**Kick-off: dual-arm robot cell**

Training centres and robotics labs want to teach two-handed work, where one arm holds and the other acts. We will build them a cell: two six-axis arms on a common column, with three work tables. We expect ten a year, middle-priced.

**Arms**
- 5 kg each, tooling included, centred up to 60 mm ahead of the flange and 50 mm off its axis. One shift a day, with long holds at full stretch.
- Reach 0.9 m to the wrist centre. Between them, with the flange facing down, the arms cover all three tables.
- Slowest joint at least 200 deg/s. Return to a taught point within 0.05 mm.
- Tool flange to ISO 9409-1-31.5-4-M5.

**Tables**
- Each holds two A4 sheets side by side and bears 500 N anywhere, because people lean on them.
- Tops 800 to 1,200 mm high; the front one settable over at least 100 mm.

**First exercise**
- One arm holds an A4 sheet and the other draws on it with a marker, though the sheet may sit 2 mm off.
- The drawing arm also lifts parts of up to 1 kg by suction, at 0.5 bar of vacuum.

**Site**
- Dry, dusty rooms, 10 to 35 °C, often upstairs: at most 450 kg without controllers, on a fixed footprint within 700 x 700 mm.
- Bought controllers with six 200 V servo channels, one per arm, stand outside the cell.
- Power and air run inside the arms to the wrist. Students' own sensors must be wired without opening an arm.
- An arm can be exchanged without dismantling the stand.

**Safety**
- People approaching from the front stop the drives; the room's own scanner covers the rear.
- Joints hold when power fails, and can be freed one at a time.
- The three main joints need end stops that work at full speed, even if the controller fails.

We saw, weld, machine, print and assemble. Foundries, moulders, forges, platers, sheet-metal shops and drive suppliers are within reach.

**Design reasoning**

**What the arms have to hold**

The long holds set the lasting torque. With estimated link masses, a level arm at full stretch with 5 kg has a first moment of about 18.65 kg m about the shoulder, so axis 2 holds 18.65 x 9.81 = 183 N m. The elbow holds about 63 N m. At the wrist, the payload's centre lies up to 150 mm from axis 5: 5 x 9.81 x 0.15 = 7.4 N m, plus about 0.6 for the wrist itself. Axis 6 sees 5 x 9.81 x 0.05 = 2.5 N m.

**Leaning the arms outward**

The links give the reach: 448 mm from shoulder to elbow, then 451 along the forearm with a 42 offset, so 448 + √(451² + 42²) = 901 mm.

Upright arms on a flat top are the simplest layout. But with their feet where they are now, the wrist centre over the far corner of a side table would lie 991 mm from the shoulder, out of reach. Arms mounted sideways reach further, but then axis 1 carries the full 183 N m, more than the 178 its drive can sustain. A pad sloped 40 degrees and turned 45 degrees from the front settles both. The farthest table corner comes to 873 mm, and axis 1 holds 183 x sin 40° = 118 N m.

**Joints without backlash**

One arcminute of play, as in a good planetary gearbox, is 0.29 mm at the flange, 983 mm out. I choose strain-wave units, each with its own crossed-roller bearing, and servo motors with brakes and absolute encoders.

| Axis | Motor | Gear | Holding, N m | Lasting / peak, N m | Top speed, deg/s |
|---|---|---|---|---|---|
| 1 | 750 W | size 32, 100:1 | 118 | 178 / 433 | 288 |
| 2 | 750 W | size 32, 120:1 | 183 | 215 / 459 | 240 |
| 3 | 400 W | size 25, 100:1 | 63 | 87 / 204 | 300 |
| 4 | 100 W | size 20, 50:1 | 8 | 17 / 50 | 400 |
| 5 | 100 W | size 14, 80:1 | 8 | 11 / 23 | 405 |
| 6 | 50 W | size 14, 50:1 | 2.5 | 5.5 / 16 | 600 |

Axis 1's peak reaches axis 2 as tilt: 433 N m on a bearing that should allow 580. Axis 1's own bearing, of the same size, fares worse. If axis 2 braked the stretched arm with its full peak, it would take 459 N m plus some 640 N of thrust x 0.19 m, about 580, which leaves no margin. So axis 2's drive is capped at 350 N m: at most 350 + 640 x 0.19 = 472, or 19% under 580. A falling arm then stops from full speed in 2 x 117 / 4.19 / (350 - 183) = 0.33 s instead of 0.20. When the power drops, the motor's own brake stops the arm and the cap doesn't act, so the supplier must still confirm the rating. For the same reason stops and column are reckoned with 459.

**A way through for cables and air**

A motor in line with axis 1 would block the cables, so it stands beside the axis and drives a hollow unit by belt. The 19 mm harness twists in a 30 mm sleeve. Axis 4 is also belted and hollow: 13 mm of harness in an 18 mm sleeve. At axes 2 and 3 the motor sits on the axis, and the harness rolls round it as a U. Axis 5 has a belt on one side, and the harness enters on the other.

Spare length limits the twist: 540 mm for 170 degrees at axis 1, 770 for 270 at axis 4, 430 for 130 at axis 5, so 300 to 350 degrees a metre. The harness is still a wearing part. Its grips open, and a coupling under the forearm's lid parts the wrist's leads from the rest. Tools find 24 V at a socket on the wrist; without it their supply would have to run outside. Its two cores share encoder 5's lead, where seven cores of 1.1 mm bunch to 3.3 of the lead's 4, so the harness grows nowhere.

Students' sensor cables run outside, on clips along both arms. The left arm's comes in the box, 8 m long: some 4 m lie along the arm with a loop at each joint, 1.5 m run down the column, and the rest reaches a desk.

**Castings for twenty arms a year**

Most links are hollow, with seats on two or three sides. Milling them from solid would waste most of the block and couldn't reach the closed rooms; die-casting tools wouldn't pay at twenty a year. They are sand cast in A356 round cores and milled only where something seats, joins or screws on. This asks for 1.2 degrees of draft and 2 mm of stock. The covers above the base are printed in nylon powder, with 3 mm walls. Turned steel carries the wrist: a C45 shaft, a 42CrMo4 trunnion and a stainless tool flange.

Gear seats above 100 mm are milled 0.2 mm over size, because our boring head stops there. Screws hold those units in place, with a dowel at each output.

**A stiff column, bolted down**

Both arms braking together give about 3.5 kN m at the floor: for each, 459 N m plus some 640 N at 1.55 m, and 0.6 kN m of weight for the pair. I take 4. Ballast would break the mass limit, so twelve M16 anchors hold a 600 mm square plate: 4,000 / (0.555 x 4) = 1.8 kN each in the far row. Whether an upstairs floor bears that is to be worked out for each site.

Stiffness sizes the column. Leaving out its windows, a 350 x 10 mm square tube bends 0.007 mm under 1 kN at its top; a 150 x 10 tube would bend 0.10. The wide tube also takes the cables and three table beams.

The stand is laser-cut S235 plate and sawn tube, welded. The saddle is welded first, then its pads are faced and drilled, so weld distortion doesn't reach the arms.

**Tables that people lean on**

Each aluminium table is 800 x 250 mm, with two 380 x 230 dishes for A4 sheets. At a side table's outer corner, 500 N acts 0.80 m from the column: 400 N m, or 8.5 MPa in the 100 x 4 beam. The 110 x 12 mm seat plate overhangs the beam's tip. Even if it carried the load alone there, where two M6 holes weaken it, it would see 500 x 343 / 2,350 = 73 MPa, well within S235. Five rows of holes give the front table three heights.

**Drawing and lifting**

A polycarbonate board with clips and vacuum holds the sheet. The marker slides 6 mm against a spring and is taught at mid travel, with about 2 N. A soft ring of 25 mm mean diameter on the suction hose gives 491 mm² x 0.05 MPa = 25 N.

**Stopping a runaway**

Axis 1 meets a steel tongue that bends and is renewed. Axis 3 runs between nylon plugs, renewed likewise. Backward, axis 2 lands on a 30 x 56 x 45 mm polyurethane block: its peak presses with 459 / 0.065 = 7.1 kN, or 4.2 MPa. Forward there is room only for an 18 x 16 x 10 pad. It bears the drive's peak at 9 MPa, but takes only about 20 J of the 117 J at full speed.

**Building and exchanging an arm**

The gear outputs' dowels are pressed into the bare driven parts on the bench, because pressing them into a gear unit would load its bearing. Drives are built up next, then the links from base to flange, the harness, and the covers. The arm's plugs are under its foot, so each side wall of the saddle has a 150 x 100 mm hand hole. The arm hangs in slings until four M12 bolts are tight, and is plugged in afterwards.

**Check against the brief**

- **Payload and holds:** holds are met on estimated masses, with axis 2 the closest at 183 against 215 N m. That leaves out heat: what the closed-in motors can hold for long at 35 °C, and the gears' life on one shift a day, are to be worked out with their suppliers. Hard braking at full stretch awaits the rating of axis 1's bearing.
- **Reach:** met, 901 mm. Table coverage is met by distance, 873 mm at worst, with axis 2 at 125 of its 130 degrees; collision-free paths are to be tested.
- **Speed:** met, 240 deg/s at the slowest joint against 200.
- **Repeatability:** to be tested.
- **Tool flange:** met: four M5 threads on 31.5 mm, a 20 mm recess and a 5 mm pin hole.
- **Tables:** met for sheets and 500 N. Tops are at 991 mm, and at 923, 988 or 1,053 in front, a range of 130.
- **Drawing:** met, 3 mm either way against 2.
- **Suction:** the ring holds 25 N against 9.8. Whether the hose keeps its bend under 1 kg, up to 2.7 N m at its socket, is to be tested.
- **Mass:** about 400 kg by estimate, against 450; to be weighed. **Footprint:** met, 600 mm against 700.
- **Controllers:** met, six motors an arm.
- **Inner supply:** met for the motors, air and tools, which get 24 V and 0.5 A at the wrist. The camera wants 5 V and keeps its cable outside.
- **Outside sensors:** met, on clips along both arms; the left arm's cable is laid when its first sensor is fitted.
- **Arm exchange:** met: four M12 bolts, and two plugs and two air hoses through the hand hole.
- **Dust and temperature:** lip seals close the main joints; to be tested.
- **People in front:** a laser scanner at the column's foot drops the drives; its field is to be worked out from the stopping time, then tested.
- **Power failure:** every motor has a brake, and a key switch with a guarded button frees one at a time. Axis 2's brake must hold 183 / 120 = 1.5 N m, which its supplier has to confirm. On mains alone, a power cut would leave anyone pinned by an arm, so each controller's cabinet gets a 24 V battery of 1.2 Ah that feeds only this switch: 1.2 / 0.5 A for a brake = 2.4 hours on paper. To be tested.
- **End stops at full speed:** missed on axis 2 forward, good to about 40% of speed. Backward, and on axes 1 and 3, the stops take the arm's own energy by estimate. But a runaway drive pushes on: on axis 3 with 204 / 0.0615 = 3.3 kN of the 6.4 that upset its plug, so 37 J shorten it by 12 mm, not 6. All three are to be reckoned again with that push before release. Also, a crash on axis 1, with 14 kN at 0.11 m, can tilt axis 2's bearing with 1.5 kN m, far above its 580 N m. A crash on axis 2 backward, even without the drive's push, squeezes its block by some 13.5 mm: 2 x 117 J / 0.0135 m = 17 kN at 0.065 m, or 1.1 kN m on axis 1's bearing. Both exceed what the bearings allow in running, but a single blow counts against their static rating. The worse one puts 2 x 1,500 / 0.11 = 27 kN on the 110 mm raceway, and catalogues give about 65 for this size. That stays open until our supplier states his figure, and an arm that has crashed is checked for play.
- **Price:** not costed; a verdict needs the suppliers' quotes.

**Next steps**

None of these points is settled in the model that follows; all hold up its release.

1. Give axis 2 a forward buffer for all 117 J and the drive's push. It takes its room from the forward range, where the tables leave only 5 degrees, so check table coverage again.
2. Get the static ratings of the bearings in axes 1 and 2, and for hard braking the running one of axis 1's. If one can't take its crash, soften the stop that loads it, at the cost of some range.
3. Reckon the other three stops, and the blows that they pass to the bearings, with the drive still pushing, and enlarge any stop that falls short.

design.py (build123d, millimetres) builds the pieces and their assembly, and ends with product, the parts list, where each made piece names the folder of its shop programs. Its other words: bodies: what moves as one, the first standing still; joins: how the copies of a body hold; joints: a tree, each at 0 in the pose drawn; stops: copies that meet at the end of a range; couples: gears, screws, belts and cables; springs: their two ends; cables: drawn only; order: each copy with the way it comes from, and how far; show: about six seconds of the product at work; stands: false if it is held, hung or bolted down; mounted: what a wall, door or bench holds; carries: the load of its use; yearly: how many are made in a year; spec: the ratings, loads, sizes and flows of such a product; drives: what moves each axis; tools: tool points with their payload. Part 1 of 5:

FILE: design.py
"""Dual-arm robot cell: two six-axis arms (5 kg, 0.9 m) on a welded column with three tables."""

import math
from collections import defaultdict, namedtuple
from dataclasses import dataclass, replace
from functools import cache

from build123d import *


X, Y, Z = Vector(1, 0, 0), Vector(0, 1, 0), Vector(0, 0, 1)
ON = (Align.CENTER, Align.CENTER, Align.MIN)
UNDER = (Align.CENTER, Align.CENTER, Align.MAX)

# ---------------------------------------------------------------- shop standards
FIT, PILOT_UNDER = 0.04, 0.025  # come off a made spigot, and off the h7 pilot of a gear unit
BORED_TO, MILLED_FIT = 100, 0.2  # seats are bored H7; larger ones are milled, this much over size
GLUE_GAP = 0.03  # for retaining compound round a bearing
LEAD = 0.5  # lead-in chamfer
STOCK = 2  # on cast faces that are machined
DRAFT = 1.2
SLOPE = math.tan(math.radians(DRAFT))
WALL, COVER_WALL = 7, 3
PINS, PIN_TIGHT = {3: (8, 4.5), 5: (10, 5.5), 10: (24, 11.5)}, 0.015  # dowels: length, and how deep they are pressed in
PLUG_D, SQUEEZE = 10, 0.15
WASHERS = {4: (4.3, 12, 1.6), 5: (5.3, 15, 2), 12: (13, 24, 2.5)}
SHAFT_KEYS = {8: (3, 1.2), 14: (5, 2), 19: (6, 2.5), 30: (4, 1.5), 45: (6, 2.5)}  # DIN 6885: width, height over the shaft; smaller on hollow shafts
GROOVE_W, GROOVE_DEEP = 1.4, 0.8  # for O-rings, in cords
MARK_D = 3
PITCH = {3: 0.5, 4: 0.7, 5: 0.8, 6: 1, 8: 1.25, 10: 1.5, 12: 1.75, 16: 2}
CLEAR = {3: 3.4, 4: 4.5, 5: 5.5, 6: 6.6, 8: 9, 10: 11, 12: 13.5, 16: 18}
HEAD = {3: 5.5, 4: 7, 5: 8.5, 6: 10, 8: 13, 10: 16, 12: 18, 16: 24}
COUNTERBORE = {3: 6.5, 4: 8, 5: 10, 6: 11, 8: 15, 10: 18, 12: 20}
KEY = {3: 2.5, 4: 3, 5: 4, 6: 5, 8: 6, 10: 8, 12: 10}

# ---------------------------------------------------------------- axes
SHOULDER_Z, ARM_L, ELBOW_OFFSET, FOREARM_L, FLANGE_X = 399, 448, 42, 451, 82
RANGES = [(-170, 170), (-100, 130), (-200, 70), (-270, 270), (-130, 130), (-400, 400)]
SPEEDS = [288, 240, 300, 400, 405, 600]
OVERRUN = 1.5  # past the ranges of axes 2 and 3, to their buffers
TORQUES = [(178, 433), (215, 459), (87, 204), (17, 50), (11, 23), (5.5, 16)]  # lasting, peak: the lesser of motor x gearing x 0.75 and the gear unit. Axis 2's drive is set to 350 at most
POSE = {"left": (53, -17, 0.5, -43, -9, 12), "right": (-149, -10, 0, 20, 47, 0)}
PAD_X, PAD_Y, PAD_Z, PAD_TURN, PAD_TILT = 165, -135, 1243, 45, 40

# ---------------------------------------------------------------- stand
FLOOR_W, FLOOR_T, ANCHOR_PITCH = 600, 20, 170
COLUMN_W, COLUMN_WALL, COLUMN_R, COLUMN_TOP, CAP_T = 350, 10, 20, 1083, 15
FACE, FRONT_SILL, SIDE_SILL, REAR_SILL = COLUMN_W / 2, 284, 992, 270
GUSSET_L, GUSSET_H, GUSSET_T, GUSSET_PITCH = 88, 68, 8, 148
SADDLE_Z, SADDLE_T, SADDLE_WALL, SADDLE_REAR, ROOF_T = COLUMN_TOP + CAP_T, 20, 8, 130, 15
DECK_Z = SADDLE_Z + SADDLE_T
SADDLE_WINDOW, SADDLE_DRAIN = (22, 28, 4), (36, 8, 3)
PAD_HALF, PAD_T, PAD_SKIM, PAD_LAND, PAD_HOLE = 108, 18, 2, 57, 100  # the arm's plugs pass through the hole, and a key to the saddle's front screws
HAND_HOLE, HAND_HOLE_AT, HAND_COVER = (150, 100, 25), (-135, 1197), (180, 130, 3, 12)  # in each side wall, to reach those plugs with the arm bolted on
BEAM_W, BEAM_WALL, BEAM_TIP, BEAM_CAP_T = 100, 4, 458, 3
BEAM_FLANGE = (120, 160, 12)
SEAT_L, SEAT_T, TABLE_AT = 240, 12, 430
TABLE_L, TABLE_W, TABLE_T, TABLE_RIM, TABLE_DISH, TABLE_TURN = 800, 250, 20, 10, 2, 45
DIVIDER = (14, 250, 6)
FRONT_BEAM_Z, SIDE_BEAM_Y, SIDE_BEAM_Z, ROW_PITCH, ROW_W = 841, 42, 909, 65, 90
RAIL_PLATE = (120, 290, 6)
POST_W, POST_D, POST_TOP, POST_FOOT_L, POST_FOOT_Y = 80, 40, 1630, 150, 65
POST_Y = SADDLE_REAR + POST_D / 2
RACK_X, RACK_D, RACK_T = (-48, 152), 90, 15
PARKED_AT, SENSORS_AT, SENSOR_D, SENSOR_L = (102, -8), [(54, 0), (62, 28)], 12, 76
SIGN_W, SIGN_T, RED_SIGN, BLUE_SIGN = 290, 1, (655, 170), (453, 200)  # signs: middle, height
SCANNER_Z, SCANNER_W, SCANNER_D, SCANNER_H, SCANNER_PLATE_T = 135, 112, 111, 135, 6

# ---------------------------------------------------------------- links, each in its own frame
FOOT_W, FOOT_T, FOOT_BOLTS, DOWEL_Y = 210, 16, 170, 92
BASE_R, BASE_TOP, BASE_DECK, BASE_WELL, BASE_MOUTH = 104.5, 229, 180, 204, 184
BOTTOM_HOLE, BOTTOM_D, BOTTOM_T, BOTTOM_Z = 140, 166, 4, 9
BOX_REAR, BOX_W, BOX_TOP, BOX_ROOF = -155, 142, 224, 210
PANEL_W, PANEL_Z, PANEL_T = 124, (17, 216), 4
SWING_R, SWING_Z, SWING_TOP, DOME_TOP = 103, 231, 251, 296
STRIKER_W, STRIKER_X, STRIKER_R = 17, 100, 116
LUG_W, LUG_Y, LUG_TOP, LUG_HOLE_Z = 76, 46, 295, 276
CHEEK_Y, CHEEK_RIM, CHEEK_FACE, SWING_DUCT_Y = 52, 76, 112, 62
# y, radius at the shoulder, then x, z and radius of the lower corners
CHEEK_ROWS = [(CHEEK_Y - STOCK, 75.5, 64, 258, 22), (CHEEK_RIM + STOCK, 71, 43, 258, 22)]
SWING_DUCT_ROWS = [(SWING_DUCT_Y - STOCK, 74, 54, 274, 22), (CHEEK_RIM + STOCK, 71, 44, 275, 22)]
SWING_COVER_ROWS = [(CHEEK_RIM, 71, 45, 275, 22), (93, 69, 31, 281, 27), (106, 66, 13, 292, 32), (CHEEK_FACE, 62, 4, 302, 34)]
# Under their covers, bosses thicken the cheek and the prong that carry the gears: height, and the circles that they wrap
BOSS_Y, CHEEK_BOSS, FORK_BOSS = 92, [(0, SHOULDER_Z, 57), (-24, 295, 23), (24, 295, 23)], [(0, ARM_L, 50), (-21, 275, 22)]
BARREL_R, BARREL_Y, BARREL_MOUTH = 75, (-51, 54), 136
# z, rear, front, half width
WAIST_ROWS = [(20, -68, 25, 48), (186, -68, 23, 48), (204, -68, 23, 50.5), (222, -68, 23, 55.5), (240, -68, 24, 58.5), (258, -67, 23, 59), (276, -58, 12, 59)]
FORK_Y, FORK_RIM, FORK_FACE, NECK_X, NECK_HOLE_Z = 57, 80, 105, -21, 250
# y, inset of the paddle's outline, z of its tail
FORK_ROWS = [(44, 0, 238), (FORK_RIM + STOCK, 2, 263)]
ELBOW_DUCT_ROWS = [(FORK_Y - STOCK, 0.5, 240), FORK_ROWS[1]]
ELBOW_COVER_ROWS = [(FORK_RIM, 2, 262), (92, 3.5, 271), (101, 7, 280), (FORK_FACE, 11, 287)]
SWING_DUCT_BORE, ELBOW_DUCT_BORE, HARNESS_HOLE = 122, 104, 26
HATCH_X, HATCH_Z, HATCH_W, HATCH_H = -65.5, 137, 64, 110
BOARD_W, BOARD_H, BOARD_T, BOARD_HOLES, BOARD_LIFT = 50, 84, 1.6, (42, 76), 19
BOARD_PLUGS = {"J1": (0, -35), "J2": (-15, -22), "J3": (15, -22), "J4": (-15, -10), "J5": (15, -10), "J6": (-15, 2), "J7": (15, 2), "J8": (-7, 37), "J9": (7, 37)}
ELBOW_R, ELBOW_Y, ELBOW_MOUTH, HOUSING_HALF, HOUSING_EDGE = 63, 55, 110, 54, 22
UPPER_ARM = [(0, 0, 58), (330, 14, 26), (330, 76, 26), (70, 88, 26), (-30, 62, 48)]  # circles that its side view wraps
LID_Z, LID_END, HOUSING_END, EXTENDER_END, LAMP_AT = 80, 160, 180, 280, (-22, 0, 109)
COLLAR_R, COLLAR_X, COLLAR_T = 58, -170, 10
TUBULAR = [(0, 0, 46), (-149, 32, 14), (-149, -32, 14)]
GAP_Y, GAP_X, WEB_Y, MOTOR_5_Y, WRIST_RIM, WRIST_RIM_W = 39.5, -74, 46, 53, 58, 10
WRIST_COVER_ROWS = [(WRIST_RIM, 1.2), (70, 2.5), (79, 5), (82, 8)]  # y, inset
TILT_R, TILT_Y, NOSE_R, NOSE_X, CAP_END = 48, 37.5, 37, 46, 70
SHAFT_D, SHAFT_BORE, SHAFT_SPIGOT = 60, 40, 3
DISC_D, DISC_RIM, DISC_T, DISC_SPIGOT = 74, 6.8, 9, 48  # between the gear of axis 4 and the wrist shaft
WRIST_BEARING, TILT_BEARING, TILT_BEARING_Y = (60, 78, 10), (40, 52, 7), 30  # 6812 and 6808
FLANGE_D, FLANGE_T, FLANGE_RECESS, FLANGE_RECESS_L, FLANGE_CIRCLE, FLANGE_PIN_L = 40, 11, 20, 6, 31.5, 7  # ISO 9409-1-31.5-4-M5
FLANGE_FOOT, FLANGE_FOOT_T = 54, 7.5
TRUNNION_D, TRUNNION_BORE, TRUNNION_FLANGE, TRUNNION_T, TRUNNION_CIRCLE = 54, 33, 69, 3, 62
BASE_SLEEVE, WRIST_SLEEVE = (34, 30, 92, 1.5), (20, 18, 70, 1.5)  # outside, bore, length, flare

# ---------------------------------------------------------------- tools
ADAPTER_D, ADAPTER_L = 63, 30
ADAPTER_FIT = 0.1  # comes off its spigot, which enters the tool flange together with the dowel
EASEL, SHEET = (330, 240, 5), (297, 210, 0.2)
HEAD_D, HEAD_END, SWIVEL_Z, SWIVEL_L, ROD_D, ROD_L = 90, 70, 12, 24, 6, 118
HOSE_R, HOSE_WALL, HOSE_CUFF, HOSE_RIBS = 24, 3, 18, 19
NOZZLE_L, NOZZLE_RING = 14, (22, 3)
O_RING, O_RING_SEAT, FITTING_L, BARB_L = (5, 1.5), 1.2, 14, 13
# Air crosses the head in one straight bore, which is drilled clean from its mouth and plugged. Short ports meet it from the adapter and the hose
AIR_D, CROSS_D, CROSS_X, CROSS_LEAN, CROSS_PORT, CROSS_L = 3, 6.5, 39, 32, 63, 76
CROSS_AT = Pos(CROSS_X, 0, 0) * Rot(CROSS_LEAN, 0, 0)
HEAD_CLIP = (41, -HEAD_D / 2 - 1, 0)
HOSE_PATH = [(24, 0, 62), (16, 48, 55), (13, 86, 22), (20, 96, -20), (48, 96, -50), (88, 95, -72), (130, 95, -103), (164, 95, -133)]
PEN_TIP, PEN_LEAN, MARKER_D, MARKER_L, HOLDER_D = (230, 0, 12), 23, 16, 118, 22
MARKER_SHOULDER, MARKER_NECK = 88, 12
# The marker slides in its holder against a spring, which presses with 1 N at rest and 2 N at mid travel, where it writes
PEN_TRAVEL, PEN_SPRING_D, PEN_SPRING_WIRE, PEN_SPRING_L, PEN_SPRING_FREE, PEN_SPRING_COILS = 6, 8, 0.5, 12, 15, 4
HOLDER_Z, INSERT_D, INSERT_L = (-PEN_SPRING_L - 3, MARKER_SHOULDER + 11), 4, 4
CAMERA_AT, CAMERA_W = (HEAD_END - 8, -15, 59), 24

# ---------------------------------------------------------------- drives
@dataclass(frozen=True)
class Gear:
    """A hat-type strain-wave unit. z = 0 is the output face, and the unit lies below it. The flexspline's brim and the
    bearing's outer ring stand still; the circular spline, on the inner ring, turns once for ratio + 1 turns of the input."""

    size: str
    ratio: int
    d: float  # the still part: diameter, length, screw circle, screws
    flange: float
    circle: float
    count: int
    m: int
    hub: float  # the output: diameter, which is also the raceway's, length, screw circle, screws, dowel
    nose: float
    out_circle: float
    out_count: int
    pin: int
    cup: float  # the flexspline: diameter, width of the teeth
    teeth: float
    grams: float
    recess: float = 0  # open units: the brim's pilot, the motor flange's thickness, the O-rings at output and brim
    floor: float = 0
    seals: tuple = ()
    cover: float = 0  # sealed units with an input shaft: front cover, brim with rear cover, bore
    brim: float = 3
    bore: float = 0

    @property
    def length(self):
        return self.nose + self.flange


# With a friction of 0.1 the outputs of axes 1 to 6 hold 550, 880, 420, 76, 44 and 53 N m, without their dowels.
GEAR_32 = Gear("32", 120, 142, 27, 132, 12, 5, 110, 15, 100, 16, 5, 82, 14, 2940, 114, 7, ((86, 1.5), (118, 1.5)))
GEAR_25 = Gear("25", 100, 110, 22, 102, 12, 4, 85, 12, 77, 16, 5, 64, 10, 1310, 88, 6, ((67, 1.5), (91, 1.5)))
GEAR_14 = Gear("14", 50, 70, 16.5, 64, 8, 3, 50, 7, 44, 8, 3, 35, 6, 410, 52, 4.5, ((37, 1), (55, 1)))
GEAR_32H = Gear("32H", 100, 142, 32, 132, 12, 5, 110, 18, 100, 16, 5, 82, 14, 4500, cover=3, brim=8, bore=36)
GEAR_20 = Gear("20", 50, 90, 24, 84, 12, 3, 70, 12, 62, 16, 3, 52, 7.5, 1380, cover=3, brim=7, bore=21)
GEAR_14S = Gear("14S", 80, 70, 20, 64, 8, 3, 50, 12, 44, 8, 3, 35, 6, 660, cover=5, brim=6)
GEAR_PILOT, WASHER_RING_T = 2, 2
# Servo motors of a short catalogue series, 125, 114, 95 and 82 long: z = 0 is the flange's face, and the shaft points up. plug: from the tail to the sockets.
Motor = namedtuple("Motor", "watts side corner flange pilot circle m screw_l shaft shaft_l stator brake encoder plug bearing grams")
MOTOR_750 = Motor(750, 80, 104, 8, 70, 90, 5, 16, 19, 35, 66, (68, 38), (52, 21), 38, (20, 37, 9), 2900)
MOTOR_400 = Motor(400, 60, 80, 8, 50, 70, 4, 14, 14, 30, 62, (52, 32), (44, 20), 27, (15, 28, 7), 1600)
MOTOR_100 = Motor(100, 40, 54, 5, 30, 46, 3, 10, 8, 25, 52, (34, 27), (30, 16), 9, (9, 17, 5), 600)
MOTOR_50 = Motor(50, 40, 54, 5, 30, 46, 3, 10, 8, 25, 39, (34, 27), (30, 16), 36, (9, 17, 5), 480)
PLUG_L, PLUG_W, PLUG_H, HUB_END, MOTOR_CORD = 12, 18, 6, 2, 1.5
# Belt stages: tooth pitch, belt width, teeth on motor and gear, centres, gap behind the gear, input shaft, hub length, set screw, hubs toward the gear
Stage = namedtuple("Stage", "pitch width small large centres gap shaft hub m flipped")
STAGE_1 = Stage(5, 12, 40, 40, 105, 12, 45, 8, 4, True)
STAGE_4 = Stage(3, 6, 32, 48, 47.4, 3.5, 30, 4, 3, False)
STAGE_5 = Stage(3, 6, 32, 32, 112.5, 0.5, 8, 4, 3, False)
PULLEYS = {  # stage, teeth, bore, flanges, grams
    "Pulley 40T bore 45": (STAGE_1, 40, 45, 1, 110),
    "Pulley 40T bore 19": (STAGE_1, 40, 19, 2, 120),
    "Pulley 48T bore 30": (STAGE_4, 48, 30, 1, 26),
    "Pulley 32T bore 8": (STAGE_5, 32, 8, 2, 16),
    "Pulley 32T bore 8 one flange": (STAGE_5, 32, 8, 1, 16),
}
RIM_T, SET_L, MOTOR_PLATE, PULLEY_1_Z, GEAR_4_SUNK = 0.5, 6, (68, 56, 5), 25, 3


def frame(origin, z_dir, x_dir):
    return Plane(origin, x_dir, z_dir).location


# Where each gear unit and each belted motor sits in the link that carries it.
GEAR_1_AT = frame((0, 0, SWING_TOP - 11), Z, -X)
GEAR_2_AT = frame((0, BARREL_Y[0] - GEAR_32.nose, 0), -Y, X)
GEAR_3_AT = frame((0, -ELBOW_Y - 0.5 - GEAR_25.nose, 0), -Y, X)
GEAR_4_AT = frame((HOUSING_END + GEAR_4_SUNK + GEAR_20.nose, 0, ELBOW_OFFSET), X, -Z)
SHAFT_AT = GEAR_4_AT * Pos(0, 0, DISC_T)
GEAR_5_AT = frame((0, GEAR_14S.nose - WEB_Y, 0), Y, -X)
GEAR_6_AT = frame((FLANGE_X - FLANGE_T, 0, 0), X, Y)
MOTOR_1_AT = GEAR_1_AT * Pos(STAGE_1.centres, 0, -GEAR_32H.length - STAGE_1.gap - PULLEY_1_Z) * Rot(0, 0, -90)
MOTOR_4_AT = GEAR_4_AT * Pos(STAGE_4.centres, 0, -GEAR_20.length - STAGE_4.gap - MOTOR_100.shaft_l) * Rot(0, 0, 180)
MOTOR_5_AT = frame((-STAGE_5.centres, -MOTOR_5_Y, 0), -Y, Z)
TRUNNION_AT = frame((0, WEB_Y, 0), Y, X)
BRACKET_1_H, BRACKET_4_H = BOX_ROOF - MOTOR_1_AT.position.Z, HOUSING_END - MOTOR_4_AT.position.X
SHOULDER, ELBOW, WRIST = Pos(0, 0, SHOULDER_Z), Pos(0, 0, ARM_L), Pos(FOREARM_L, 0, ELBOW_OFFSET)
PANEL_AT = frame((BOX_REAR, 0, 0), -X, -Y)
BOTTOM_AT = frame((0, 0, BOTTOM_Z - BOTTOM_T), -Z, X)
MARKER_AT = Pos(PEN_TIP) * Rot(0, 90 + PEN_LEAN, 0) * Pos(0, 0, -MARKER_L)
HATCH_AT = frame((HATCH_X, 0, HATCH_Z), X, Y)
TOOL_AT = frame((0, 0, 0), X, Y)
PADS = {side: Pos(k * PAD_X, PAD_Y, PAD_Z) * Rot(0, 0, k * PAD_TURN - 90) * Rot(0, PAD_TILT, 0) for side, k in (("left", -1), ("right", 1))}
PLANS = {side: Pos(k * PAD_X, PAD_Y, 0) * Rot(0, 0, k * PAD_TURN - 90) for side, k in (("left", -1), ("right", 1))}
PAD_NOSE, PAD_RIDGE = ((Pos(0, 0, PAD_Z) * Rot(0, PAD_TILT, 0) * Pos(x, 0, -PAD_T)).position for x in (PAD_HALF, -PAD_HALF))
NOSE_PLATE_H = (PAD_NOSE.Z - DECK_Z) / math.cos(math.radians(PAD_TILT))
TOE = PAD_NOSE.X - NOSE_PLATE_H * math.sin(math.radians(PAD_TILT))
CREASE = PAD_HALF - PAD_X / math.sin(math.radians(PAD_TURN))
HEEL = PAD_HALF - (SADDLE_REAR - PAD_Y) / math.cos(math.radians(PAD_TURN))
RIGHT_HEEL = (PLANS["right"] * Pos(HEEL, PAD_HALF)).position
BEAMS = [
    (frame((0, -FACE - RAIL_PLATE[2], FRONT_BEAM_Z), Z, -Y), 90),
    (frame((-FACE, SIDE_BEAM_Y, SIDE_BEAM_Z), Z, -X), TABLE_TURN),
    (frame((FACE, SIDE_BEAM_Y, SIDE_BEAM_Z), Z, X), -TABLE_TURN),
]


# ---------------------------------------------------------------- machined features
@dataclass(frozen=True)
class Holes:
    """Equal holes, from their mouths against `out`. how: drill, sink (flat floor), ream, tap, bore (milled), seat (a fit with a lead-in)."""

    spots: list
    out: Vector
    d: float
    depth: float
    how: str = "drill"
    through: bool = False
    fine: float = 0

    @property
    def pitch(self):
        return self.fine or PITCH[self.d]


@dataclass(frozen=True)
class Flat:
    """A milled face, pocket or window: the box between two corners, open toward `out`, with corners of radius r."""

    lo: tuple
    hi: tuple
    out: Vector
    r: float = 0


@dataclass(frozen=True)
class Groove:
    """A milled slot along an arc, from its start about the axis `out` through its centre."""

    centre: Vector
    start: Vector
    out: Vector
    angle: float
    width: float
    depth: float


@dataclass(frozen=True)
class Screws:
    """A screwed joint: where the heads bear, the way they face, and how much they pass through before their thread."""

    spots: list
    out: Vector
    m: int
    length: int
    grip: float
    kind: str = "Screw"

    def at(self, place):
        return replace(self, spots=[point(place, p) for p in self.spots], out=turned(place, self.out))

    def level(self, rise):
        return [Vector(p) + self.out * rise for p in self.spots]

    def clear(self, sink=0):
        shanks = [Holes(self.level(0), self.out, CLEAR[self.m], self.grip, through=True)]
        return shanks + [Holes(self.level(sink), self.out, COUNTERBORE[self.m], sink, "sink")] * bool(sink)

    def slots(self, sink, travel):
        """Counterbored slots along x, for screws on washers that face up."""
        _, washer, t = WASHERS[self.m]
        steps = ((washer / 2 + 0.5, t), (CLEAR[self.m] / 2 + 0.25, self.grip + 1))
        return [Flat(p - (r + travel, r, depth), p + (r + travel, r, sink), Z, r - 0.1) for r, depth in steps for p in self.level(0)]

    def tapped(self, through=0):
        return [Holes(self.level(-self.grip), self.out, self.m, through or self.length - self.grip + 2 * PITCH[self.m], "tap", bool(through))]


@dataclass(frozen=True)
class Pins:
    """Dowels: pressed into the face that looks `out`, and sliding in the other."""

    spots: list
    out: Vector
    d: float = 5

    def at(self, place):
        return replace(self, spots=[point(place, p) for p in self.spots], out=turned(place, self.out))

    def tight(self, through=0, spare=1.5):
        return Holes(self.spots, self.out, self.d - PIN_TIGHT, through or PINS[self.d][1] + spare, "ream", bool(through))

    def sliding(self, through=0):
        length, sunk = PINS[self.d]
        return Holes(self.spots, -self.out, self.d + 0.05, through or length - sunk + 0.5, "ream", bool(through))


def point(place, p):
    return (place * Pos(Vector(p))).position


def turned(place, way):
    return point(place, way) - place.position


def ring(d, count, z=0, start=0.5):
    return [Vector(d / 2, 0, z).rotate(Axis.Z, (k + start) * 360 / count) for k in range(count)]


def grid(xs, ys, zs):
    return [Vector(x, y, z) for x in xs for y in ys for z in zs]


def both(v):
    return (-v, v)


def bore(mouth, out, d, depth, how="bore", through=False):
    return Holes([Vector(mouth)], out, d, depth, how, through)


def spigot(d):
    return (d - FIT) / 2


def gear_pilot(d):
    return (d - PILOT_UNDER) / 2


def seat_size(d):
    return d + MILLED_FIT * (d > BORED_TO)


def around(angle, r, y):
    """A point about a joint's y axis, at an angle from +z toward +x."""
    return Vector(0, y, r).rotate(Axis.Y, angle)


def zero_mark(spot, out):
    return [bore(Vector(spot) + out, out, MARK_D, 2, "drill")]


def output_screws(gear, grip, length):
    return Screws(ring(gear.out_circle, gear.out_count, grip, 0 if gear is GEAR_32H else 0.5), Z, gear.m, length, grip)


def output_pin(gear):
    """Between two of the output's screws; it clocks the link. It is pressed into the bare link on the bench, and slides in the gear."""
    return Pins(ring(gear.out_circle, gear.out_count, 0, 0.5 if gear is GEAR_32H else 0)[:1], -Z, gear.pin)


def case_spots(gear, z):
    return ring(gear.circle, gear.count, z, 0 if gear is GEAR_14S else 0.5)  # the belt of axis 5 passes between the heads


def case_screws(gear, length, cap_t=0):
    return Screws(case_spots(gear, cap_t - gear.nose), Z, gear.m, length, cap_t + gear.flange + gear.floor)


def rear_screws(gear, length):
    return Screws(case_spots(gear, -gear.length), -Z, gear.m, length, gear.flange)


def motor_screws(motor):
    """In a motor flange their points stay sunk, clear of the flexspline behind it."""
    return Screws(ring(motor.circle, 4, -motor.flange), -Z, motor.m, motor.screw_l, motor.flange)


def shaft_screw(motor):
    return Screws([(0, 0, motor.shaft_l + HUB_END)], Z, motor.m, 10 if motor.m == 3 else 12, HUB_END)


def output_seat(gear, place, depth, room=0, room_l=0):
    """The pilot for a gear's output in the link that it drives, below the room for the heads of the gear's own screws."""
    out = turned(place, -Z)
    heads = [bore(point(place, (0, 0, -depth)), out, room, room_l)] * bool(room)
    return [*heads, bore(point(place, (0, 0, room_l - depth)), out, seat_size(gear.hub), depth - room_l, "seat")]


def drive_seat(gear, place, face):
    """The seat that takes a gear with its motor flange."""
    return bore(point(place, (0, 0, -face)), turned(place, Z), seat_size(gear.d), gear.length + gear.floor - face, "seat")


def post_thread(post, case, wall):
    """For a harness post, through the wall that a gear is screwed to."""
    x, _, z = post.at.position
    return bore((x, case.level(-case.grip)[0].Y, z), case.out, POST_M, wall, "tap", True)


def clamp_middle(d, at):
    return point(at, (d / 2 + 6, 0, d / 2 + 1.2))


def post_stud(post):
    """The two ends of a harness post's stud."""
    if post.beside:
        return grid((0, -post.length), [0], [-(post.d + POST_M) / 2 - 0.5])
    return grid([0], [0], (-post.d / 2 - 0.5, -post.length))


# Screwed joints of an arm.
FOOT_SCREWS = Screws(grid(both(FOOT_BOLTS / 2), both(FOOT_BOLTS / 2), [FOOT_T + 0.5]), Z, 12, 35, FOOT_T + 0.5, "Bolt")
BOTTOM_SCREWS = Screws(ring(154, 6, BOTTOM_Z - BOTTOM_T), -Z, 4, 10, BOTTOM_T)
DOWELS = grid([0], both(DOWEL_Y), [0])
CASE_1, OUT_1 = case_screws(GEAR_32H, 40), output_screws(GEAR_32H, 9 + WASHERS[5][2], 20)
OUT_1 = replace(OUT_1, spots=[p for p in OUT_1.spots if abs(p.Y) < LUG_Y - 8])  # the ten between cheek and lug
CASE_2, OUT_2 = case_screws(GEAR_32, 45), output_screws(GEAR_32, BOSS_Y + GEAR_2_AT.position.Y + WASHER_RING_T, 35)
CASE_3, OUT_3 = case_screws(GEAR_25, 40, 5), output_screws(GEAR_25, BOSS_Y + GEAR_3_AT.position.Y + WASHER_RING_T, 35)
CASE_4, OUT_4 = rear_screws(GEAR_20, 30), output_screws(GEAR_20, 3.5, 10)
CASE_5, OUT_5 = rear_screws(GEAR_14S, 25), output_screws(GEAR_14S, 5, 10)
CASE_6, OUT_6 = case_screws(GEAR_14, 30, 3), output_screws(GEAR_14, 4, 10)
SHAFT_SCREWS, SHAFT_PIN = Screws(ring(32, 8, 8), Z, 4, 16, 8), Pins([X * 16], Z, 3)
TRUNNION_SCREWS = Screws(ring(TRUNNION_CIRCLE, 4, TRUNNION_T), Z, 3, 8, TRUNNION_T)
BRACKET_1_SCREWS = Screws(grid((-138, -116), both(40.5), [BOX_TOP - 5]), Z, 5, 20, BOX_TOP - 5 - BOX_ROOF)
BRACKET_4_SCREWS = Screws(grid([0], both(28), [-WASHERS[4][2]]), -Z, 4, 60, BRACKET_4_H + WASHERS[4][2])
PLATE_5_SCREWS = Screws(grid(both(22), both(27), [MOTOR_PLATE[2]]), Z, 3, 10, MOTOR_PLATE[2])
PANEL_SCREWS = Screws(grid(both(56.5), (30, 102, 174), [PANEL_T]), Z, 4, 12, PANEL_T)
# x, y, thread, pitch. The sockets face down through the pad, and are sunk so that the arm can stand on its foot
SOCKET_L, SOCKET_FLANGE, INLET_M, INLET_L = 16, 3.5, 12, 18
SOCKETS = {"Motor socket": (-20, 0, 36, 1.5), "Signal socket": (26, 0, 25, 1.5)}
SWITCHES = {"Brake selector": (-36, 60, 16, 1), "Brake button": (36, 60, 12, 1)}
DOME_SCREWS = Screws(grid(both(80), both(36), [SWING_TOP + 5]), Z, 4, 12, 5)
SWING_DUCT_SCREWS = Screws(grid(both(26), [SWING_DUCT_Y + 6], (LUG_HOLE_Z - 1, LUG_HOLE_Z + 11)), Y, 5, 16, 6)
SWING_COVER_SCREWS = Screws([(x, CHEEK_RIM + 5, z) for x, z in ((-32, 456), (32, 456), (-65, 399), (65, 399), (-61, 330), (61, 330), (-48, 261), (48, 261))], Y, 4, 12, 5)
ELBOW_DUCT_SCREWS = Screws(grid((NECK_X - 21, NECK_X + 21), [FORK_Y + 6], (242, 260)), Y, 5, 16, 6)
ELBOW_COVER_SPOTS = [(0, 509), (-58, 467), (58, 467), (-59, 380), (61, 385), (-54, 285), (19, 287), (-50, 248), (8, 248)]
ELBOW_COVER_SCREWS = {k: Screws([(x, k * (FORK_RIM + 5), z) for x, z in ELBOW_COVER_SPOTS], Y * k, 4, 12, 5) for k in both(1)}
HATCH_SCREWS = Screws(grid(both(22), both(50), [-COVER_WALL]), -Z, 3, 10, COVER_WALL)
BOARD_SCREWS = Screws(grid(both(BOARD_HOLES[0] / 2), both(BOARD_HOLES[1] / 2), [BOARD_LIFT + BOARD_T]), Z, 2.9, 9.5, BOARD_T, "Tapping screw")
LID_SCREWS = Screws([*grid((10, 108), both(46.5), [LID_Z + 5]), (-66, 0, LID_Z + 5)], Z, 4, 12, 5)
EXTENDER_SCREWS = Screws(grid([EXTENDER_END - 10], both(42), (ELBOW_OFFSET - 45, ELBOW_OFFSET + 45)), X, 5, 100, EXTENDER_END - 10 - HOUSING_END)
COLLAR_SCREWS = Screws(ring(50, 4, 11), Z, 5, 20, 11).at(frame((COLLAR_X + SHAFT_SPIGOT, 0, 0), X, Y))
WRIST_COVER_SPOTS = [(41, 0), (-45, 40), (-45, -40), (-146, 40), (-146, -40)]
WRIST_COVER_SCREWS = Screws([(x, WRIST_RIM + 4, z) for x, z in WRIST_COVER_SPOTS], Y, 3, 10, 4)
TOOL_SCREWS = Screws(ring(FLANGE_CIRCLE, 4, 10), Z, 5, 16, 10)
HEAD_SCREWS = Screws(ring(52, 4, ADAPTER_L + 5, 0), Z, 4, 12, 5)
EASEL_SCREWS = Screws(HEAD_SCREWS.level(-2.5), Z, 4, 10, 2.5, "Button screw")
PEN_SCREW = Screws([(0, 0, 0)], Z, 3, 8, 0)  # in a heat-set insert; its tip stops the marker's shoulder
PEN_SCREW_AT = frame((0, -MARKER_NECK / 2 - 0.3 - PEN_SCREW.length, MARKER_SHOULDER + 2.85), -Y, X)
# Through these a key frees the wave generator, so that the motor comes out with the arm standing
SHOULDER_PORT = Holes([(0, -BOSS_Y, SHOULDER_Z)], -Y, PLUG_D, OUT_2.grip - WASHER_RING_T, through=True)
ELBOW_PORT = Holes([(0, -BOSS_Y, ARM_L)], -Y, PLUG_D, OUT_3.grip - WASHER_RING_T, through=True)
# The harness is gripped on both sides of each joint. Its diameter up to the lower arm, the housing, the tubular and the tilt
TRUNK_D, ARM_BUNDLE_D, WRIST_BUNDLE_D, TILT_BUNDLE_D = 19, 17, 13, 9
# Clamps: bore and place
SWING_CLAMP = (TRUNK_D, frame((-TRUNK_D / 2 - 6, SWING_DUCT_Y + WALL + 1, 304), Y, X))
ELBOW_CLAMP = (ARM_BUNDLE_D, frame((NECK_X - ARM_BUNDLE_D / 2 - 6, FORK_Y + WALL + 1, 300), Y, X))
WRIST_CLAMP = (TILT_BUNDLE_D, frame((-66, WEB_Y + STOCK, -TILT_BUNDLE_D / 2 - 6), Y, Z))
# Under the lid, a coupling parts the wrist's harness from the arm's
COUPLING_D, COUPLING_X = 22, (-6, 38)
COUPLING_CLAMP, COIL_CLAMP = (COUPLING_D, frame((27, 44, LID_Z), Z, -Y)), (WRIST_BUNDLE_D, frame((-7, -44, LID_Z), Z, Y))
BUSH_D, BUSH_L, BUSH_AT = 38, 12, frame((COLLAR_X + 15, 0, 0), X, Y)  # in the tubular's collar
# Open cradles on studs, into which the harness is laid and tied: its diameter, length from its middle, length of thread,
# the cradle's place, with its back toward -z and the harness along x, and whether the stud runs beside the harness
Post = namedtuple("Post", "d length thread at beside", defaults=[False])
BASE_POST = Post(TRUNK_D, 65, BOTTOM_T, Rot(0, 0, 18) * frame((0, 0, 70), Y, Z), True)
BARREL_POST = Post(TRUNK_D, 30, 10, Rot(0, -30, 0) * frame((0, 18, 59), Y, X))
HOUSING_POST = Post(ARM_BUNDLE_D, 49, 8, Rot(0, 30, 0) * frame((0, 24, 48), Y, X))
POSTS, POST_M = {"Base harness post": BASE_POST, "Shoulder harness post": BARREL_POST, "Elbow harness post": HOUSING_POST}, 6
CRADLE_X, CRADLE_T, TIE_X, TIE_W, TIE_T = (-3.5, 8), 2.5, 5.5, 3.6, 1.2
# The tilt's cradle stands on a guide that straddles motor 6, so that no twist reaches the plugs
GUIDE_D, GUIDE_Z, GUIDE_BARB = TILT_BEARING[1] - 1.6, (10, TILT_BEARING_Y - 2), 0.7
GUIDE_AT, GUIDE_CRADLE = frame((0, 0, 0), Y, X), frame((0, 0, 39), -X, Z)
CLAMP_SCREW, EARTH_SCREW = Screws([(0, 0, 1)], Z, 3, 6, 1), Screws([(0, 0, 1)], Z, 4, 8, 1)
# End stops. Axis 1: the swing's striker meets the padded tongue of a dowelled block on the base, 1 degree past the range.
# The drive's peak bends the tongue with 230 MPa. At full speed (168 J) it yields at 14 kN, under half of what shears the striker,
# and stops the arm by bending 25 degrees; the block is then renewed
STOP_BLOCK, STOP_BACK, STOP_LEG, STOP_TONGUE, STOP_SLOT, STOP_PAD = (50, 60, 25), 14, 31, 12, 8, (14, 14, 2)
STOP_AT, STOP_HOLE_Y, STOP_SINK = Pos(BOX_REAR, 0, BOX_TOP - STOCK), 22, 6.5
STOP_SCREWS = Screws(grid([8.5], both(STOP_HOLE_Y), [STOP_BLOCK[2] - STOP_SINK]), Z, 6, 30, STOP_BLOCK[2] - STOP_SINK)
STOP_PINS = Pins(grid([23], both(STOP_HOLE_Y), [0]), Z, 10)
# Axis 2, backward: the waist lands flat on a buffer whose seat stands on the swing's plate. The drive's peak presses it with 4.2 MPa,
# and full speed (117 J) by 30%. Forward: it meets a pad on the striker's top, with 9 MPa. Sizes, and the place on the waist
REAR_BUFFER, REAR_LANDING, FRONT_BUFFER, FRONT_LANDING = (30, 56, 45), (WAIST_ROWS[1][1], 0, 65), (18, 16, 10), (WAIST_ROWS[1][2], 0, 173)
REAR_BUFFER_AT = SHOULDER * Rot(0, RANGES[1][0] - OVERRUN, 0) * frame(REAR_LANDING, X, Z) * Pos(0, 0, -REAR_BUFFER[2])
FRONT_BUFFER_AT = SHOULDER * Rot(0, RANGES[1][1] + OVERRUN, 0) * frame(FRONT_LANDING, -X, Z) * Pos(0, 0, -FRONT_BUFFER[2])
BUFFER_SEAT, BUFFER_SEAT_AT = (35, 86, 10), Pos(REAR_BUFFER_AT.position.X, 0, SWING_TOP)  # length, width over its ears, their height
BUFFER_SCREWS = Screws(grid([-10.5], both(36), [BUFFER_SEAT[2]]), Z, 6, 20, BUFFER_SEAT[2])
BUFFER_WINDOW = (-60, -26, REAR_BUFFER[1] / 2 + 1.5)  # in the dome: from, to, half width
# Axis 3: the dog is a ring under all twelve screws of the gear, which hold 410 N m, and is dowelled to the housing. Its tooth runs in a groove
# of the prong, between two nylon plugs that groove, ring and housing shut in. The drive's peak presses a plug with 35 MPa;
# at full speed (37 J) it is upset by 6 mm at 6.4 kN, and is then renewed
DOG_ANGLE, DOG_RING, DOG_TOOTH, DOG_T, DOG_W, DOG_SINK = 75, (88, 112, 8), (56.8, 65.8), 12, 12, 3
DOG_TRACK, DOG_GROOVE, DOG_PLUG_ARC = 61.5, (10, 11), 32
DOG_AT, DOG_ROOM = Rot(0, DOG_ANGLE - 90, 0) * GEAR_3_AT * Pos(0, 0, -GEAR_25.nose), -GEAR_3_AT.position.Y - FORK_Y - GEAR_PILOT
DOG_SCREWS = replace(CASE_3.at(DOG_AT.inverse() * GEAR_3_AT), grip=DOG_RING[2] - DOG_SINK)
DOG_PIN = Pins([around(DOG_ANGLE, 60, -ELBOW_Y)], -Y)
DOG_ENDS = [DOG_ANGLE + end + k * OVERRUN for k, end in zip(both(1), RANGES[2])]
# Dimples that face each other across each joint when it stands at zero
MARKS = {
    "Base": zero_mark((100, 0, BASE_TOP - 6), X),
    "Swing": zero_mark((STRIKER_R, 0, SWING_Z + 5), X) + zero_mark((73.5, -62, SHOULDER_Z), X),
    "Lower arm": zero_mark((74, -45, 0), X) + zero_mark((0, -72, ARM_L + 68.5), Z),
    "Housing": zero_mark((0, -HOUSING_HALF, 74), -Y),
    "Extender": zero_mark((EXTENDER_END - 5, HOUSING_HALF, ELBOW_OFFSET), Y),
    "Tubular": zero_mark((COLLAR_X + 4, COLLAR_R - 1, 0), Y) + zero_mark((0, -44, 45), Z),
    "Tilt": zero_mark((0, -33, 47.5), Z),
    "Nose cap": zero_mark((NOSE_R, 0, -4), X),
    "Tool flange": zero_mark((FLANGE_FOOT / 2, 0, 5), X),
}
BARREL_DIMPLES = [bore(around(angle, BARREL_R + 0.5, y), around(angle, 1, 0), 4, 2, "drill") for angle, y in ((71, 40), (84, -22))]
BASE_HOLES = [bore(Vector(BASE_R - 1, 0, 60).rotate(Axis.Z, angle), X.rotate(Axis.Z, angle), 6, 5, "drill") for angle in (23, 59)]
RATING_PLATE, RATING_PLATE_AT = (44, 60, 0.5, 3), frame((-122, BOX_W / 2 - 168 * SLOPE, 168 - STOCK), (0, 1, SLOPE), X)
BASE_EARTH_AT, STAND_EARTH_AT = frame((-101.5, 20, 199), -X, Z), frame((95, FACE, 180), Y, X)
AIR_INLETS, AIR_OUTLETS = grid((0, 20), [-30], [0]), grid([-142], both(12), [45])
TOOL_SOCKET, TOOL_SOCKET_L = Vector(-142, -28, 45), 8  # 24 V for tools, on the tubular, behind the reach of a tool that folds back
TOOL_PORTS = [frame((k * (ADAPTER_D / 2 - 1), 0, 14.5), X * k, Z) for k in both(1)]
TOOL_PIN = Pins([Y * FLANGE_CIRCLE / 2], -Z)  # the tool carries it; the flange has the 5 H7 hole of ISO 9409-1
SWING_PINS = Pins(grid(both(26), [SWING_DUCT_Y], [261]), Y)
ELBOW_PINS = Pins(grid((NECK_X - 10, NECK_X + 10), [FORK_Y], [269]), Y)
EXTENDER_PINS = Pins(grid([HOUSING_END], both(25), [97]), X)
COLLAR_PIN = Pins([Vector(COLLAR_X + SHAFT_SPIGOT, 0, 25)], X)
OTHER_SIDE, UPSIDE_DOWN = Rot(0, 0, 180), Rot(180, 0, 0)

# Screwed joints of the stand.
ANCHOR_ROW = [(k - 1.5) * ANCHOR_PITCH for k in range(4)]
ANCHORS = [p for p in grid(ANCHOR_ROW, ANCHOR_ROW, [FLOOR_T]) if max(abs(p.X), abs(p.Y)) > FACE]
SADDLE_SCREWS = Screws(grid(both(140), (-125, 85, 140), [SADDLE_T]), Z, 12, 35, SADDLE_T)
HAND_SCREWS = Screws(grid(both(79), both(54), [HAND_COVER[2]]), Z, 5, 12, HAND_COVER[2])
BEAM_SCREWS = Screws(grid([BEAM_FLANGE[2]], both(ROW_W / 2), both(ROW_PITCH)), X, 10, 25, BEAM_FLANGE[2])
TABLE_SCREWS = Screws(ring(76, 4, 10), Z, 6, 20, 10)
DIVIDER_SCREWS = Screws(grid([0], both(100), [TABLE_T + DIVIDER[2]]), Z, 4, 12, DIVIDER[2], "Countersunk screw")
POST_SCREWS = Screws(grid([0], [SADDLE_REAR + POST_D], (DECK_Z + 40, DECK_Z + 145)), Y, 8, 50, POST_D)
POST_FOOT_SCREWS = Screws(grid(both(45), [POST_FOOT_Y], [PAD_RIDGE.Z + ROOF_T + POST_D]), Z, 8, 50, POST_D)
RACK_SCREWS = Screws(grid(both(POST_W / 4), [0], [RACK_T]), Z, 8, 30, RACK_T)
SCANNER_AT = frame((0, -FACE, SCANNER_Z), -Y, X)
SCANNER_PLATE_SCREWS = Screws(grid(both(66), (20, 95), [SCANNER_PLATE_T]), Z, 5, 16, SCANNER_PLATE_T)
SCANNER_SCREWS = Screws(grid(both(35), (25, 90), [0]), -Z, 4, 12, SCANNER_PLATE_T, "Countersunk screw")
OUTLET_AT = frame((0, FACE, 180), Y, X)
OUTLET_SCREWS = Screws(grid(both(68), both(35), [PANEL_T]), Z, 5, 12, PANEL_T)
OUTLETS = Holes(grid((-48, -24, 0, 24, 48), [0], [PANEL_T]), Z, 16, PANEL_T, "tap", True, 1.5)

COLUMN_CUTS = [
    *[Flat((-w / 2, -FACE, z0), (w / 2, COLUMN_WALL - FACE, z1), -Y, 9) for w, z0, z1 in ((80, FRONT_SILL, 326), (66, 922, 978))],
    Flat((-60, FACE - COLUMN_WALL, 140), (60, FACE, 220), Y, 9),  # behind the outlet plate
    Flat((-45, FACE - COLUMN_WALL, REAR_SILL), (45, FACE, REAR_SILL + 70), Y, 9),  # for the arms' cables and hoses, with their plugs
    *[Flat((x0, -35, z0), (x0 + COLUMN_WALL, 70, z0 + 56), out, 9) for x0, out in ((-FACE, -X), (FACE - COLUMN_WALL, X)) for z0 in (766, SIDE_SILL)],
]
COLUMN_THREADS = [
    Holes(grid(both(ROW_W / 2), [-FACE], [FRONT_BEAM_Z + k * ROW_PITCH for k in range(-1, 4)]), -Y, 10, COLUMN_WALL, "tap", True),
    *[holes for place, _ in BEAMS[1:] for holes in BEAM_SCREWS.at(place).tapped(COLUMN_WALL)],
    *[holes for screws in (SCANNER_PLATE_SCREWS.at(SCANNER_AT), OUTLET_SCREWS.at(OUTLET_AT), EARTH_SCREW.at(STAND_EARTH_AT)) for holes in screws.tapped(COLUMN_WALL)],
]
TABLE_CUTS = [
    *[Flat((x0, TABLE_RIM - TABLE_W / 2, TABLE_T - TABLE_DISH), (x0 + TABLE_L / 2 - 2 * TABLE_RIM, TABLE_W / 2 - TABLE_RIM, TABLE_T), Z, 12) for x0 in (TABLE_RIM - TABLE_L / 2, TABLE_RIM)],
    *TABLE_SCREWS.clear(10),
]
BASE_CUTS = [
    Flat((-170, -110, -5), (110, 110, 0), -Z),
    Flat((-110, -110, BASE_TOP), (110, 110, BASE_TOP + 5), Z),
    Flat((-170, -80, -5), (BOX_REAR, 80, BOX_TOP + 5), -X),
    Flat((BOX_REAR, -53, BOX_ROOF - 22), (-106, 53, BOX_ROOF), -X, 6.5),
    Flat(point(STOP_AT, (-6, -STOP_BLOCK[1] / 2 - 0.5, 0)), point(STOP_AT, (STOP_BLOCK[0] + 1, STOP_BLOCK[1] / 2 + 0.5, STOCK)), Z, 5.5),
    bore((0, 0, BASE_TOP), Z, BASE_MOUTH, BASE_TOP - BASE_WELL, "seat"),
    drive_seat(GEAR_32H, GEAR_1_AT, GEAR_1_AT.position.Z - BASE_WELL),
    Holes(FOOT_SCREWS.level(-FOOT_SCREWS.grip), -Z, CLEAR[12], FOOT_T, through=True),
    Holes(FOOT_SCREWS.level(0), Z, 26, 2.5, "sink"),
    Holes(DOWELS, -Z, 6.05, 9, "ream"),
    bore((0, 0, 0), -Z, BOTTOM_D + 1, BOTTOM_Z),
    *BOTTOM_SCREWS.tapped(FOOT_T - BOTTOM_Z),
    *CASE_1.at(GEAR_1_AT).tapped(10),
    *STOP_SCREWS.at(STOP_AT).tapped(STOP_AT.position.Z - BOX_ROOF + STOCK),
    STOP_PINS.at(STOP_AT).tight(STOP_AT.position.Z - BOX_ROOF + STOCK),
    *BRACKET_1_SCREWS.slots(5, 2),  # to tension the belt
    Holes(EARTH_SCREW.at(BASE_EARTH_AT).level(1), -X, 10, 2, "sink"),
    *PANEL_SCREWS.at(PANEL_AT).tapped(),
]
BASE_JIG = [
    *EARTH_SCREW.at(BASE_EARTH_AT).tapped(),
    *BASE_HOLES,
    *MARKS["Base"],
]
SWING_FACES = [Flat((-120, -110, SWING_TOP + 0.5), (120, -BOSS_Y, 490), -Y), Flat((-120, -110, SWING_TOP + 0.5), (120, -CHEEK_RIM, 490), -Y)]

SWING_CUTS = [
    Flat((-120, -110, SWING_Z - 5), (120, 110, SWING_Z), -Z),
    Flat((-100, -CHEEK_Y, SHOULDER_Z - BARREL_R - 10), (100, 5 - CHEEK_Y, 490), Y),
    Flat((-60, SWING_DUCT_Y, SWING_TOP + 0.5), (60, SWING_DUCT_Y + 5, 300), Y),
    *output_seat(GEAR_32H, GEAR_1_AT, GEAR_1_AT.position.Z - SWING_Z),
    bore(GEAR_1_AT.position, -Z, BASE_SLEEVE[0], 11, "seat", True),
    Holes(OUT_1.at(GEAR_1_AT).level(-OUT_1.grip), -Z, CLEAR[OUT_1.m], 11, through=True),
    Holes(OUT_1.at(GEAR_1_AT).level(STOCK - WASHERS[5][2]), Z, 17, STOCK, "sink"),
    output_pin(GEAR_32H).at(GEAR_1_AT).tight(spare=LEAD),
    *output_seat(GEAR_32, SHOULDER * GEAR_2_AT, -GEAR_2_AT.position.Y - CHEEK_Y, GEAR_32.d, 5),
    *Screws(OUT_2.level(-WASHER_RING_T), Z, OUT_2.m, 0, SHOULDER_PORT.depth).at(SHOULDER * GEAR_2_AT).clear(),
    output_pin(GEAR_32).at(SHOULDER * GEAR_2_AT).tight(spare=LEAD),
    SHOULDER_PORT,
    bore((0, SWING_DUCT_Y, LUG_HOLE_Z), Y, HARNESS_HOLE, SWING_DUCT_Y - LUG_Y, through=True),
    SWING_PINS.tight(),
    *SWING_DUCT_SCREWS.tapped(SWING_DUCT_Y - LUG_Y),
    *SWING_COVER_SCREWS.at(OTHER_SIDE).tapped(),
]
SWING_JIG = DOME_SCREWS.tapped() + BUFFER_SCREWS.at(BUFFER_SEAT_AT).tapped() + MARKS["Swing"]
SWING_DUCT_CUTS = [
    Flat((-90, SWING_DUCT_Y - 5, 235), (90, SWING_DUCT_Y, 485), -Y),
    Flat((-90, CHEEK_RIM, 235), (90, CHEEK_RIM + 5, 485), Y),
    bore((0, CHEEK_RIM, SHOULDER_Z), Y, SWING_DUCT_BORE, CHEEK_RIM - SWING_DUCT_Y, through=True),
    bore((0, CHEEK_RIM, LUG_HOLE_Z), Y, HARNESS_HOLE, CHEEK_RIM - SWING_DUCT_Y, through=True),
    SWING_PINS.sliding(),
    *SWING_DUCT_SCREWS.clear(8),
    *SWING_COVER_SCREWS.tapped(),
    *CLAMP_SCREW.at(SWING_CLAMP[1]).tapped(WALL + 1),
]
LOWER_ARM_FACES = [Flat((-80, -100, 200), (80, -BOSS_Y, 530), -Y), Flat((-80, -100, 200), (80, -FORK_RIM, 530), -Y)]
LOWER_ARM_JIG = MARKS["Lower arm"] + BARREL_DIMPLES
LOWER_ARM_CUTS = [
    Flat((-80, -90, -80), (80, BARREL_Y[0], 80), -Y),
    Flat((-80, BARREL_Y[1], -80), (80, 65, 80), Y),
    Flat((-80, FORK_Y, 200), (40, 65, 290), Y),
    Flat((-80, -FORK_Y, ARM_L - 75), (80, 5 - FORK_Y, ARM_L + 75), Y),
    Flat((-75, -55, HATCH_Z - HATCH_H / 2 - 1), (HATCH_X, 55, HATCH_Z + HATCH_H / 2 + 1), -X),
    drive_seat(GEAR_32, GEAR_2_AT, GEAR_32.nose),
    bore((0, BARREL_Y[1], 0), Y, BARREL_MOUTH, 8, "seat"),
    *CASE_2.at(GEAR_2_AT).tapped(),
    post_thread(BARREL_POST, CASE_2.at(GEAR_2_AT), 15),
    *output_seat(GEAR_25, ELBOW * GEAR_3_AT, DOG_ROOM + GEAR_PILOT, GEAR_25.d + 5, DOG_ROOM),
    Groove(point(ELBOW, -Y * FORK_Y), point(ELBOW, around(DOG_ENDS[0] - DOG_PLUG_ARC, DOG_TRACK, -FORK_Y)), Y, DOG_ENDS[1] - DOG_ENDS[0] + 2 * DOG_PLUG_ARC, *DOG_GROOVE),
    *Screws(OUT_3.level(-WASHER_RING_T), Z, OUT_3.m, 0, ELBOW_PORT.depth).at(ELBOW * GEAR_3_AT).clear(),
    output_pin(GEAR_25).at(ELBOW * GEAR_3_AT).tight(spare=LEAD),
    ELBOW_PORT,
    bore((NECK_X, FORK_Y, NECK_HOLE_Z), Y, HARNESS_HOLE, 20, through=True),
    ELBOW_PINS.tight(),
    *ELBOW_DUCT_SCREWS.tapped(),
    *ELBOW_COVER_SCREWS[-1].tapped(),
    *HATCH_SCREWS.at(HATCH_AT).tapped(8),
]
ELBOW_DUCT_CUTS = [
    Flat((-80, FORK_Y - 5, 195), (80, FORK_Y, 530), -Y),
    Flat((-80, FORK_RIM, 195), (80, FORK_RIM + 5, 530), Y),
    bore((0, FORK_RIM, ARM_L), Y, ELBOW_DUCT_BORE, FORK_RIM - FORK_Y, through=True),
    bore((NECK_X, FORK_RIM, NECK_HOLE_Z), Y, HARNESS_HOLE, FORK_RIM - FORK_Y, through=True),
    ELBOW_PINS.sliding(),
    *ELBOW_DUCT_SCREWS.clear(17),
    *ELBOW_COVER_SCREWS[1].tapped(),
    *CLAMP_SCREW.at(ELBOW_CLAMP[1]).tapped(WALL + 1),
]
HOUSING_CUTS = [
    Flat((-70, -62, -70), (70, -ELBOW_Y, 70), -Y),
    Flat((-70, ELBOW_Y, -70), (70, 62, 70), Y),
    Flat((-100, -70, LID_Z), (LID_END, 70, 120), Z),
    Flat((HOUSING_END, -60, -45), (HOUSING_END + 5, 60, 120), X),
    drive_seat(GEAR_25, GEAR_3_AT, -ELBOW_Y - GEAR_3_AT.position.Y),
    bore(point(GEAR_3_AT, -Z * (GEAR_25.length + GEAR_25.floor)), -Y, MOTOR_400.corner + 3, 10.5, through=True),
    bore((0, ELBOW_Y, 0), Y, ELBOW_MOUTH, 8, "seat"),
    *CASE_3.at(GEAR_3_AT).tapped(),
    post_thread(HOUSING_POST, CASE_3.at(GEAR_3_AT), 10.5),
    replace(DOG_PIN.tight(), depth=PINS[DOG_PIN.d][1] + LEAD),
    *[holes for _, at in (COUPLING_CLAMP, COIL_CLAMP) for holes in CLAMP_SCREW.at(at).tapped()],
    *LID_SCREWS.tapped(),
    EXTENDER_PINS.tight(),
    *EXTENDER_SCREWS.tapped(),
]
EXTENDER_CUTS = [
    Flat((HOUSING_END - 5, -60, -45), (HOUSING_END, 60, 120), -X),
    Flat((EXTENDER_END, -60, -45), (EXTENDER_END + 5, 60, 120), X),
    bore((HOUSING_END, 0, ELBOW_OFFSET), -X, GEAR_20.d, GEAR_4_SUNK, "seat"),
    bore((HOUSING_END + GEAR_4_SUNK, 0, ELBOW_OFFSET), -X, DISC_D + 2, 12 - GEAR_4_SUNK, through=True),
    bore((EXTENDER_END, 0, ELBOW_OFFSET), X, WRIST_BEARING[1] + GLUE_GAP, WRIST_BEARING[2], "seat"),
    EXTENDER_PINS.sliding(),
    *CASE_4.at(GEAR_4_AT).tapped(12 - GEAR_4_SUNK),
    *BRACKET_4_SCREWS.at(MOTOR_4_AT).tapped(),
    *replace(EXTENDER_SCREWS, grip=40).clear(10),
    Holes(EXTENDER_SCREWS.level(-EXTENDER_SCREWS.grip), -X, CLEAR[5], 50, through=True),
]
TUBULAR_CUTS = [
    Flat((-175, -65, -55), (55, -WRIST_RIM, 55), -Y),
    Flat((-175, WRIST_RIM, -55), (55, 65, 55), Y),
    Flat((COLLAR_X - 5, -65, -65), (COLLAR_X, 65, 65), -X),
    Flat((-STAGE_5.centres - 36, -WRIST_RIM, -30), (36 - STAGE_5.centres, -MOTOR_5_Y, 30), -Y, 6.5),
    bore((0, -MOTOR_5_Y - STOCK, 0), -Y, GEAR_14S.d, MOTOR_5_Y + STOCK - WEB_Y, "seat"),
    bore((0, -WEB_Y, 0), -Y, GEAR_14S.hub + 2, WEB_Y - GAP_Y, through=True),
    bore((0, WEB_Y + STOCK, 0), Y, TRUNNION_FLANGE + 1, STOCK),
    bore((0, WEB_Y, 0), Y, TRUNNION_D, WEB_Y - GAP_Y, "seat", True),
    *TRUNNION_SCREWS.at(TRUNNION_AT).tapped(WEB_Y - GAP_Y),
    bore((COLLAR_X, 0, 0), -X, SHAFT_D, SHAFT_SPIGOT, "seat"),
    bore((COLLAR_X + SHAFT_SPIGOT, 0, 0), -X, BUSH_D, BUSH_L, through=True),
    Holes(COLLAR_SCREWS.level(-COLLAR_SCREWS.grip), -X, CLEAR[5], COLLAR_SCREWS.grip + 1, through=True),
    COLLAR_PIN.sliding(),
    Holes(COLLAR_SCREWS.level(82), X, COUNTERBORE[5], 82, "sink"),
    *CASE_5.at(GEAR_5_AT).tapped(WEB_Y - GAP_Y),
    *PLATE_5_SCREWS.at(MOTOR_5_AT).tapped(),
    *WRIST_COVER_SCREWS.tapped(),
    *WRIST_COVER_SCREWS.at(UPSIDE_DOWN).tapped(),
    *CLAMP_SCREW.at(WRIST_CLAMP[1]).tapped(),
    Holes([p + Z * STOCK for p in (*AIR_OUTLETS, TOOL_SOCKET)], Z, 12, STOCK, "sink"),
    Holes(AIR_OUTLETS, Z, 6, 7, "tap", True),
    Holes([TOOL_SOCKET], Z, 8, 7, "tap", True, 1),
]
